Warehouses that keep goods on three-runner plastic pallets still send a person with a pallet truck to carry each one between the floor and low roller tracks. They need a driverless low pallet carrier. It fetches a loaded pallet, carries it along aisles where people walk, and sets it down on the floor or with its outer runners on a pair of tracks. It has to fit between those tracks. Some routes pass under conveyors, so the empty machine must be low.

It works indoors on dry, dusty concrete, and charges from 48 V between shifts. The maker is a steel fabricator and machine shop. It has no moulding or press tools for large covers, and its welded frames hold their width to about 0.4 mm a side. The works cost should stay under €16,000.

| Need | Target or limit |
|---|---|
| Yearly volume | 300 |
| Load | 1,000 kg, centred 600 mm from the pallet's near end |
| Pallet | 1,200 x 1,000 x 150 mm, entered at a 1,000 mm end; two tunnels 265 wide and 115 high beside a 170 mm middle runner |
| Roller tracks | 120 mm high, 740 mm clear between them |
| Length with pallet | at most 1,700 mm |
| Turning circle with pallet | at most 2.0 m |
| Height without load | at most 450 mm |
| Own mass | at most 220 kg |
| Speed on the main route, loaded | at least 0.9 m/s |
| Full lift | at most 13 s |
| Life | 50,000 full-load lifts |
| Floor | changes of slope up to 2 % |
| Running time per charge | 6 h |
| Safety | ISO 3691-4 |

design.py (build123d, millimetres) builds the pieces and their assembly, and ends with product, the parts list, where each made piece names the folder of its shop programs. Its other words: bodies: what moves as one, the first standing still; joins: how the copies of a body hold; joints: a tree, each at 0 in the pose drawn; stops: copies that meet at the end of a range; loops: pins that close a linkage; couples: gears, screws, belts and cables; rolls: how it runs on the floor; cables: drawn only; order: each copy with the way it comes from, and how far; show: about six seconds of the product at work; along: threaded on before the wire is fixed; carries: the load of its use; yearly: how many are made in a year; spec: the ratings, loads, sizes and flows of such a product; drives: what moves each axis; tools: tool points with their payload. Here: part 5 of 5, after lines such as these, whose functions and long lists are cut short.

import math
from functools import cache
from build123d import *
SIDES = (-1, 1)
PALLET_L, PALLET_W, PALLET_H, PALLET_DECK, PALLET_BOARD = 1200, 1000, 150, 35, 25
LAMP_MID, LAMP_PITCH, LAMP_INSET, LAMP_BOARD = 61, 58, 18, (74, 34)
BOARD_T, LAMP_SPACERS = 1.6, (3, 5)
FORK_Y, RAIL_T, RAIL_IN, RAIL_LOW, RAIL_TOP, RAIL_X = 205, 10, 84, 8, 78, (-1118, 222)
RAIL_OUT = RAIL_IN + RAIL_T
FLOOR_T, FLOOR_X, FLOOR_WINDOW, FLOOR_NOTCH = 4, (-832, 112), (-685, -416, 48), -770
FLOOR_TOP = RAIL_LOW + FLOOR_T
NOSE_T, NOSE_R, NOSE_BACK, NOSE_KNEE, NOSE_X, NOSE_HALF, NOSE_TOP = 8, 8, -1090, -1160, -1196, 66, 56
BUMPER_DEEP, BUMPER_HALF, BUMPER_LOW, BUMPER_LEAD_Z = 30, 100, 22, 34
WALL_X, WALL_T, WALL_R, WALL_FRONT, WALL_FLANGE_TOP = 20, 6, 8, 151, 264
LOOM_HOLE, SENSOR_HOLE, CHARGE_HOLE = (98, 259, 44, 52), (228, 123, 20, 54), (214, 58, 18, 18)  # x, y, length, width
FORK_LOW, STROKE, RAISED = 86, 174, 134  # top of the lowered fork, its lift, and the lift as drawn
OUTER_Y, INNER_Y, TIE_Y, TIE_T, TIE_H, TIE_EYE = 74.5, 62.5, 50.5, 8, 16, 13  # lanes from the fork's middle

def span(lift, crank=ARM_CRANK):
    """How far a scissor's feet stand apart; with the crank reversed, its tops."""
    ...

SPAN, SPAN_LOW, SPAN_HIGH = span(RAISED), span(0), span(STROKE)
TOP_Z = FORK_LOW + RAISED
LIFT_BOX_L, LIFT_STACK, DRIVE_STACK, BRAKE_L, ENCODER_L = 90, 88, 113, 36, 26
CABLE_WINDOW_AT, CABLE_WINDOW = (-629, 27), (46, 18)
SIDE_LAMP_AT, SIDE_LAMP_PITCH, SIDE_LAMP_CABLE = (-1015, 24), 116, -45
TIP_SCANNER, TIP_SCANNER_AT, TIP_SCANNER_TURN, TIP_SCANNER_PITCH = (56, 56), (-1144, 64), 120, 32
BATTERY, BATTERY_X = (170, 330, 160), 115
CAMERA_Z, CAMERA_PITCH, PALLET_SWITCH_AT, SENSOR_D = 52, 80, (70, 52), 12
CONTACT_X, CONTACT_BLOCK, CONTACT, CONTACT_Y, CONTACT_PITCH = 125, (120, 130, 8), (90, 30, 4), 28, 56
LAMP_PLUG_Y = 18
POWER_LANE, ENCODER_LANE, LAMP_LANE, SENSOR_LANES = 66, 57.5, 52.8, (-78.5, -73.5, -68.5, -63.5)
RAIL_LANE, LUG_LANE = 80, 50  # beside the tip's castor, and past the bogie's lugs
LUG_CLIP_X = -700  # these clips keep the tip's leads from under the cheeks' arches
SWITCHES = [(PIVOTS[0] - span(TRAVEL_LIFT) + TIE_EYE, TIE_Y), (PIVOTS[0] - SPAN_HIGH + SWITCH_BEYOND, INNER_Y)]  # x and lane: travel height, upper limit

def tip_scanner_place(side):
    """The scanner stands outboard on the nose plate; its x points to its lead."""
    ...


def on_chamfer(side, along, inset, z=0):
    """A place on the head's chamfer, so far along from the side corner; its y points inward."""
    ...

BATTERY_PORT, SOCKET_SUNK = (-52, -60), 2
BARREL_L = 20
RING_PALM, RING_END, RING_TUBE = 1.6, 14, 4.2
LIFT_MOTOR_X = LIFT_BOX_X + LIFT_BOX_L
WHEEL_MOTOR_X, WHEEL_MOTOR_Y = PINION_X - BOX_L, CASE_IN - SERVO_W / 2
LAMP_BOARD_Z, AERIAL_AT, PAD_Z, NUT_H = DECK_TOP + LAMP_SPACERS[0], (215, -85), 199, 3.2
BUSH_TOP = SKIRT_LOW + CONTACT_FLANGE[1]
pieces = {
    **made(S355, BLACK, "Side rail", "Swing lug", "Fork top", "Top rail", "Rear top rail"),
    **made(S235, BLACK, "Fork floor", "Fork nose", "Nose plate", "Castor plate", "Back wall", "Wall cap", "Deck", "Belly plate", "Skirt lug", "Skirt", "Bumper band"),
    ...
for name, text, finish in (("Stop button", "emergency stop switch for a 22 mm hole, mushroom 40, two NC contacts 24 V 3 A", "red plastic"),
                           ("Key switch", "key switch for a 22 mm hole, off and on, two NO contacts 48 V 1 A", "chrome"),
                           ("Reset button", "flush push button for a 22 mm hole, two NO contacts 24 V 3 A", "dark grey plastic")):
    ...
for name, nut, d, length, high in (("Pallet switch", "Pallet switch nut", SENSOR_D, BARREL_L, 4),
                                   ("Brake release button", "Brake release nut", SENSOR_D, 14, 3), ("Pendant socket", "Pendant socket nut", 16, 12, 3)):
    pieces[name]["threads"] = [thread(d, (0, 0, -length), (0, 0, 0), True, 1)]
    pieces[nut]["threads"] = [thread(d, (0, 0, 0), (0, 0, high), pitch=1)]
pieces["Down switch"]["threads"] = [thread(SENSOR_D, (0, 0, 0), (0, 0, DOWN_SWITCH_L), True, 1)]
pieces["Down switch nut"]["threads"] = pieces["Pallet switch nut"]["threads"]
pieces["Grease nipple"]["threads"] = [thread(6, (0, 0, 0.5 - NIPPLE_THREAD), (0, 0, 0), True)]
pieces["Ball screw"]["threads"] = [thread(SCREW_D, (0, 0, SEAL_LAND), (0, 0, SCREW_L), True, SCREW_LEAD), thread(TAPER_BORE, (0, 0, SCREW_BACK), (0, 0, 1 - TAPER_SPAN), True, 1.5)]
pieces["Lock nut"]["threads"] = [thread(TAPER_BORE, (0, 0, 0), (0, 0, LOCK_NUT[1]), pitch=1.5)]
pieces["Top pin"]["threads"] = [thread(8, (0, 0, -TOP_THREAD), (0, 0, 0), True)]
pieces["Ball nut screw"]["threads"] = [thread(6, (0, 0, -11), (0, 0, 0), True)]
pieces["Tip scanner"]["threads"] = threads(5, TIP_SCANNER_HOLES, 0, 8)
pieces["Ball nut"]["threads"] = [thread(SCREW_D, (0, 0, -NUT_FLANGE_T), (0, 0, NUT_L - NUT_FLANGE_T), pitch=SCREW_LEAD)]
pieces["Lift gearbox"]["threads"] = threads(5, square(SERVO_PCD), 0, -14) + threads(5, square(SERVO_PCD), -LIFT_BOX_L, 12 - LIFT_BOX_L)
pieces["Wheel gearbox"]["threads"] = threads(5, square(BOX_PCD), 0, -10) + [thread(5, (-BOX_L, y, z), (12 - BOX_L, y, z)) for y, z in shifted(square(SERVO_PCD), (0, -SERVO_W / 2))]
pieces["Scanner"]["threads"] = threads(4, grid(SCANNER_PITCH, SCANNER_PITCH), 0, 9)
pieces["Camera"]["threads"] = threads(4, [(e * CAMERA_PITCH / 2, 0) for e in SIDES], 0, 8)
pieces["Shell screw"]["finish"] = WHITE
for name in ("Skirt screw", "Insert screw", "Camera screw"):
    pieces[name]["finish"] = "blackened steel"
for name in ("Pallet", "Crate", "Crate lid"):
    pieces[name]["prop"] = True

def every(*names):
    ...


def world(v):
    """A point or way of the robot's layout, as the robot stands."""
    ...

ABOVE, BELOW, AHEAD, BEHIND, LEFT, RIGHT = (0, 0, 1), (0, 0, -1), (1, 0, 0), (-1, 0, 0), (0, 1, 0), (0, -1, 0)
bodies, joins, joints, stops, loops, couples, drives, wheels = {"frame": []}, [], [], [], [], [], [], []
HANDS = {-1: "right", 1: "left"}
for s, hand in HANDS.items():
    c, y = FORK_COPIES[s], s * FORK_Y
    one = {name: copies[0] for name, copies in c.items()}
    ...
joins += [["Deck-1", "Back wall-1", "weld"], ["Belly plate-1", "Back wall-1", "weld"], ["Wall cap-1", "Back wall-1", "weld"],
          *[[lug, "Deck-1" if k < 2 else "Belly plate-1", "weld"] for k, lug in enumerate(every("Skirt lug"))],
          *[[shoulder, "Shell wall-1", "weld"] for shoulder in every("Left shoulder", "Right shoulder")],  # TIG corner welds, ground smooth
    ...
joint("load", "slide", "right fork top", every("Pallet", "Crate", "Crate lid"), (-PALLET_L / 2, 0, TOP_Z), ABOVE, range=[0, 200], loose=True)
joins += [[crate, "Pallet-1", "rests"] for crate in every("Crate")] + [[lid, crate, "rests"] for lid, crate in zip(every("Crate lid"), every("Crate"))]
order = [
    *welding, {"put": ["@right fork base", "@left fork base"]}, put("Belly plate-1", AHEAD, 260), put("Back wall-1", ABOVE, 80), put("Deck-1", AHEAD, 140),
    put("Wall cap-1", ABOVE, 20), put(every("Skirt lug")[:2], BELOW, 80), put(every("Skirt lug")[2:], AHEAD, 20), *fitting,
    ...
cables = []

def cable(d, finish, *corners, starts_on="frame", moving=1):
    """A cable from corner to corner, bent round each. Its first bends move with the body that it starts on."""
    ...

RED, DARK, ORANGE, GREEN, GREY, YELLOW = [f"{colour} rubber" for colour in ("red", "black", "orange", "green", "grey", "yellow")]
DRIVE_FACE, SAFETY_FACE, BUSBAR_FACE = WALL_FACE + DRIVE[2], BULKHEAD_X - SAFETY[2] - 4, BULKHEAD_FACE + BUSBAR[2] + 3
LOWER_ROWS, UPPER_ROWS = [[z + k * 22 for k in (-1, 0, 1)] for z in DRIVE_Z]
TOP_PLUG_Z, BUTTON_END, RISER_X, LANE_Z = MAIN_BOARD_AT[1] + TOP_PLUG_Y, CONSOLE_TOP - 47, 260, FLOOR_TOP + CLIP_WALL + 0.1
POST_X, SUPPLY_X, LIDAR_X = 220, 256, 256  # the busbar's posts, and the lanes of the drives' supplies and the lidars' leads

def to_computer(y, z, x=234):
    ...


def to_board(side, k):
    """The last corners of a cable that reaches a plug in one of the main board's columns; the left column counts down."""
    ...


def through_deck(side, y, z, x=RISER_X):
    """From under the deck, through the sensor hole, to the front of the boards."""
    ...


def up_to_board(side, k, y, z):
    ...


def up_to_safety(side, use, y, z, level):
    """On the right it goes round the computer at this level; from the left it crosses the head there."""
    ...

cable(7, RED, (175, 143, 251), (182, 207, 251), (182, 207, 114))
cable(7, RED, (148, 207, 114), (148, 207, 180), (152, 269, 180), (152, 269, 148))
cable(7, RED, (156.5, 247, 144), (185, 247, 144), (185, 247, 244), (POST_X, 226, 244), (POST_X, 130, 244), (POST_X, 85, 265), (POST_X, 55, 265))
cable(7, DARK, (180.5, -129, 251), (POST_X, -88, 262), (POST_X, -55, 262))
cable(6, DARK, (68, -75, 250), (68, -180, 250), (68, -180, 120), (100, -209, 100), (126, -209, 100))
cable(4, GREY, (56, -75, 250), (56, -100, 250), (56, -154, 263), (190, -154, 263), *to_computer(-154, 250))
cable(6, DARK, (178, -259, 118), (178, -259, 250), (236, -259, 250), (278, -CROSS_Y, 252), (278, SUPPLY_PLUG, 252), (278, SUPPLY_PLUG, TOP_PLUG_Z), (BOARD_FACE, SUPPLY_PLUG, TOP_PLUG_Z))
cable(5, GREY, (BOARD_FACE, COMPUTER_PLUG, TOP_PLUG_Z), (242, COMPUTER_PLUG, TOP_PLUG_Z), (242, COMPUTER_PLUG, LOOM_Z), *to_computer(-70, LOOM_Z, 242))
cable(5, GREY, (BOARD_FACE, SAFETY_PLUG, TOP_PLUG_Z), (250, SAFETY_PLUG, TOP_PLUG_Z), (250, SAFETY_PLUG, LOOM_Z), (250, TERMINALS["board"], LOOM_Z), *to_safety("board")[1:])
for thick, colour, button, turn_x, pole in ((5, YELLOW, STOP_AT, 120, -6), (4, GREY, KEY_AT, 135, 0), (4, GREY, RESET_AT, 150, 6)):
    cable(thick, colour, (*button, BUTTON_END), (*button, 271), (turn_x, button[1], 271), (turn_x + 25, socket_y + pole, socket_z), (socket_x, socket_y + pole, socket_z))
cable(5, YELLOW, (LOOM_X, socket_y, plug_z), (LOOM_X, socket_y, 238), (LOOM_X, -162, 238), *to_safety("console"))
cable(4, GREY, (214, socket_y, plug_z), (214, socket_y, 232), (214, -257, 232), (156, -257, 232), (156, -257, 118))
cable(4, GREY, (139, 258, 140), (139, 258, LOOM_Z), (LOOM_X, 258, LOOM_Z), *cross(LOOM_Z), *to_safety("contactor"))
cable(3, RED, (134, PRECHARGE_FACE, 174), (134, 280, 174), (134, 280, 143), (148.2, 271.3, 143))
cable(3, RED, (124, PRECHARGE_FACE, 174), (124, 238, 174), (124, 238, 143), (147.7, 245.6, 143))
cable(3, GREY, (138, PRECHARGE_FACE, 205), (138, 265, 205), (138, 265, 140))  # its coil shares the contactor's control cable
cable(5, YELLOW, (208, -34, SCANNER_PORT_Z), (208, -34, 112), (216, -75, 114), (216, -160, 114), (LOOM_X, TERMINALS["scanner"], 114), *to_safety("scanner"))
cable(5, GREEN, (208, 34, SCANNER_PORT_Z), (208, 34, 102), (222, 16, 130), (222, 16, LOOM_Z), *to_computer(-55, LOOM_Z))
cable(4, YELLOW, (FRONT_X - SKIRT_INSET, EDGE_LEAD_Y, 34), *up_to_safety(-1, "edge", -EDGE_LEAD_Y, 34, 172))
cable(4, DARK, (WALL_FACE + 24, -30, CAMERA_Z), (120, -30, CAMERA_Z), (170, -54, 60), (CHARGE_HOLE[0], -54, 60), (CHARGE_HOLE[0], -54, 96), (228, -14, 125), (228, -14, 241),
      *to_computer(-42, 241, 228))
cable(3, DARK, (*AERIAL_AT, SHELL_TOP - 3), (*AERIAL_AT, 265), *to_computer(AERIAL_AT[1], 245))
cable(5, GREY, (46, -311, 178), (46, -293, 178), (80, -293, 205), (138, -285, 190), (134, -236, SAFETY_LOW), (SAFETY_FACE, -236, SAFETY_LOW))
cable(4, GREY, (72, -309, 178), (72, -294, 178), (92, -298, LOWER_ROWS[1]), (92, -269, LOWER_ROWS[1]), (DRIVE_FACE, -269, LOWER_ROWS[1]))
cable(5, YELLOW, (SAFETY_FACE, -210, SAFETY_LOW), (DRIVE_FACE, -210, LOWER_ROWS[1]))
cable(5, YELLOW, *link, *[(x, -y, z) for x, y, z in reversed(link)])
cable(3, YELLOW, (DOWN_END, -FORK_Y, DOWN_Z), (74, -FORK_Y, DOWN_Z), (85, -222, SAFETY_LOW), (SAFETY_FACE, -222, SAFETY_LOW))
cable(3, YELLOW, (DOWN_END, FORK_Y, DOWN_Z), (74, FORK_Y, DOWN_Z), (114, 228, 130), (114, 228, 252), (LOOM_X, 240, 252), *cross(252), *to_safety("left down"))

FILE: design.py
for s, hand in HANDS.items():
    def head(x, y, z):
        return x, s * y, z

    def fork(x, y, z):
        return head(x, FORK_Y + y, z)

    def sensor_lane(k):
        """Along the inner rail, to beside the head's castor."""
        return fork(90, SENSOR_LANES[k], LANE_Z + 2), fork(130, SENSOR_LANES[k], 40)

    def from_tip(e, up=0, aside=0):
        """Along a rail, under the guide post, and under the bogie's pin beside its lug."""
        return (fork(-925, e * RAIL_LANE, clip_z + up), fork(-895, e * RAIL_LANE, LANE_Z + 2 + up), fork(-868, e * RAIL_LANE, LANE_Z + 2 + up),
                fork(-838 + aside, e * (LUG_LANE + aside), LANE_Z + 2))

    risers, clip_z = [FORK_Y + lane for lane in SENSOR_LANES], SIDE_LAMP_AT[1] - 1.5
    cable(7, DARK, head(BUSBAR_FACE, 42, 271), head(SUPPLY_X, 42, 271), head(SUPPLY_X, 204, 274), head(125, 214, 272), head(85, 214, UPPER_ROWS[2]), head(DRIVE_FACE, 214, UPPER_ROWS[2]))
    cable(7, DARK, head(BUSBAR_FACE, 42, 260), head(SUPPLY_X, 42, 260), head(SUPPLY_X, 180, 260), head(104, 180, 260), head(104, 195, LOWER_ROWS[2]), head(DRIVE_FACE, 197, LOWER_ROWS[2]))
    cable(5, YELLOW, head(DRIVE_FACE, 269, LOWER_ROWS[2]), head(80, 269, LOWER_ROWS[2]), head(80, 269, UPPER_ROWS[1]), head(DRIVE_FACE, 269, UPPER_ROWS[1]))
    ring = CONTACT_X - CONTACT_PITCH / 2 + RING_END, CONTACT_Y, BUSH_TOP + RING_TUBE / 2
    cable(4, RED if s > 0 else DARK, head(*ring), head(ring[0] + 20, *ring[1:]), head(160, 44, 46), head(190, 61, 46),
          head(CHARGE_HOLE[0], 61, 46), head(CHARGE_HOLE[0], 61, 102), head(BATTERY_X + BATTERY[0] / 2 - SOCKET_SUNK, 61, 102))
    junction, window = WHEEL_MOTOR_X + 30 - DRIVE_STACK, CABLE_WINDOW_AT[1]
    cable(8, ORANGE, fork(junction, 29, 34), fork(-647, 33, window), fork(-607, POWER_LANE, window), fork(-570, POWER_LANE, LANE_Z + 4),
          fork(110, POWER_LANE, LANE_Z + 4), fork(110, POWER_LANE, LOWER_ROWS[0]), fork(DRIVE_FACE, POWER_LANE, LOWER_ROWS[0]), starts_on=f"{hand} swing arm")
    cable(6, GREEN, fork(junction, 26, 50), fork(-680, 25, 50), fork(-640, 25, window), fork(-603, ENCODER_LANE, window), fork(-566, ENCODER_LANE, LANE_Z + 3),
          fork(100, ENCODER_LANE, LANE_Z + 3), fork(100, ENCODER_LANE, LOWER_ROWS[1]), fork(DRIVE_FACE, ENCODER_LANE, LOWER_ROWS[1]), starts_on=f"{hand} swing arm", moving=2)
    junction = LIFT_MOTOR_X + LIFT_STACK
    cable(8, ORANGE, fork(junction, 36.5, 34), fork(100, 36.5, 34), fork(100, 36.5, UPPER_ROWS[0]), fork(DRIVE_FACE, 36.5, UPPER_ROWS[0]))
    cable(6, GREEN, fork(junction, 36.5, 54), fork(86, 47, 54), fork(86, 47, UPPER_ROWS[1]), fork(DRIVE_FACE, 47, UPPER_ROWS[1]))
    lamp_x, lamp_z = SIDE_LAMP_AT[0] + SIDE_LAMP_CABLE, SIDE_LAMP_AT[1]
    cable(3, DARK, fork(lamp_x, RAIL_OUT, lamp_z), fork(lamp_x, 70, lamp_z), fork(-1040, 70, lamp_z), fork(-1020, RAIL_LANE, clip_z), *from_tip(1),
          fork(FLOOR_NOTCH, LAMP_LANE, LANE_Z + 2), fork(-455, LAMP_LANE, LANE_Z + 2),
          fork(-409, LAMP_LANE, FLOOR_TOP + 1.6), fork(-409, SENSOR_LANES[1], FLOOR_TOP + 1.6), fork(-340, SENSOR_LANES[1], LANE_Z + 2), *sensor_lane(1), *up_to_board(s, 1, risers[1], 40))
    port, bend = [(Pos(0, s * FORK_Y) * tip_scanner_place(s) * Pos(r, 0, 4)).position for r in (TIP_SCANNER[0] / 2, 48)]
    to_port = [head(LIDAR_X, risers[0], 200), (LIDAR_X, -100, 200)] * (s > 0)
    port_y = -100 if s > 0 else -risers[0]
    cable(4, GREEN, port, bend, fork(bend.X, -35, bend.Z), fork(-1123, -RAIL_LANE, bend.Z), fork(-1095, -RAIL_LANE, bend.Z), fork(-1060, -RAIL_LANE, clip_z), *from_tip(-1),
          fork(FLOOR_NOTCH + 4, -LUG_LANE, LANE_Z + 2), fork(LUG_CLIP_X - 15, SENSOR_LANES[0], LANE_Z + 2), *sensor_lane(0), *through_deck(s, risers[0], 40, LIDAR_X),
          *to_port, (LIDAR_X, port_y, 252), *to_computer(port_y, 252, 229))
    upper, beside = LANE_Z + 5.6, FORK_Y - RAIL_IN + 1.7  # the bumper's lead lies on the lidar's, and passes the head's castor beside it
    cable(3, YELLOW, fork(NOSE_X, 0, BUMPER_LEAD_Z), fork(-1174, 0, BUMPER_LEAD_Z), fork(bend.X, -35, 32), fork(-1123, -RAIL_LANE, 32), fork(-1095, -RAIL_LANE, 32),
          fork(-1060, -RAIL_LANE, clip_z + 3.6), *from_tip(-1, 3.6, 4), fork(FLOOR_NOTCH, -LUG_LANE - 4, LANE_Z + 2), fork(LUG_CLIP_X - 35, SENSOR_LANES[0], upper), fork(90, SENSOR_LANES[0], upper),
          head(125, beside, 44), *up_to_safety(s, f"{hand} bumper", beside, 44, 188 if s > 0 else 156))
    (travel, _), (high, _) = SWITCHES
    cable(4, DARK, fork(high + 8, -INNER_Y, 23), fork(high + 30, -INNER_Y, 23), fork(high + 60, SENSOR_LANES[2], LANE_Z + 2), *sensor_lane(2), *up_to_board(s, 2, risers[2], 40))
    cable(4, YELLOW, fork(travel + 8, -TIE_Y, 23), fork(travel + 30, -TIE_Y, 23), fork(travel + 55, -TIE_Y, LANE_Z + 2), fork(high + 40, -TIE_Y, LANE_Z + 2),
          fork(high + 75, SENSOR_LANES[3], LANE_Z + 2), *sensor_lane(3), *up_to_safety(s, f"{hand} travel", risers[3], 40, 206 if s > 0 else 140))
    y, z = PALLET_SWITCH_AT
    cable(4, DARK, head(WALL_X + BARREL_L, y, z), head(60, y, z), head(95, 106, z), *up_to_board(s, 0, 106, z))
    plug = on_chamfer(s, LAMP_MID, LAMP_INSET + LAMP_PLUG_Y, LAMP_BOARD_Z + BOARD_T).position
    level = to_board(s, 3)[0][2]
    cable(4, DARK, plug, plug + (0, 0, 18), head(244, 256, 145), head(246, 232, level), head(RISER_X, 198, level), *to_board(s, 3))


def lifts(top):
    """The carriages' places that put the forks' tops so high."""
    return {f"{hand} lift": round(SPAN - span(top - FORK_LOW), 1) for hand in HANDS.values()}


product = {
    "name": "Low pallet robot",
    "yearly": 300,
    "pieces": pieces,
    "bodies": bodies,
    "joins": joins,
    "joints": joints,
    "stops": stops,
    "loops": loops,
    "couples": couples,
    "drives": drives,
    "rolls": {"along": world(AHEAD), "wheels": wheels},
    "tools": [{"on": top, "at": world((-PALLET_L / 2, s * FORK_Y, TOP_Z)), "payload_kg": 500} for top, s in zip(every("Fork top"), SIDES)],
    "carries": [{"on": every("Fork top"), "newtons": 9810}],
    "cables": cables,
    "order": order,
    "show": [{"move": {"roll": -500}, "seconds": 1.2}, {"move": lifts(PALLET_H - PALLET_DECK + 1), "seconds": 1.5},
             {"move": lifts(FORK_LOW + STROKE - 1), "seconds": 2}, {"move": {"roll": 400}, "seconds": 1.5}],
    "spec": {"grams": 200000, "size": [1520, 670, 380], "volts": 48, "run_hours": 6},
}
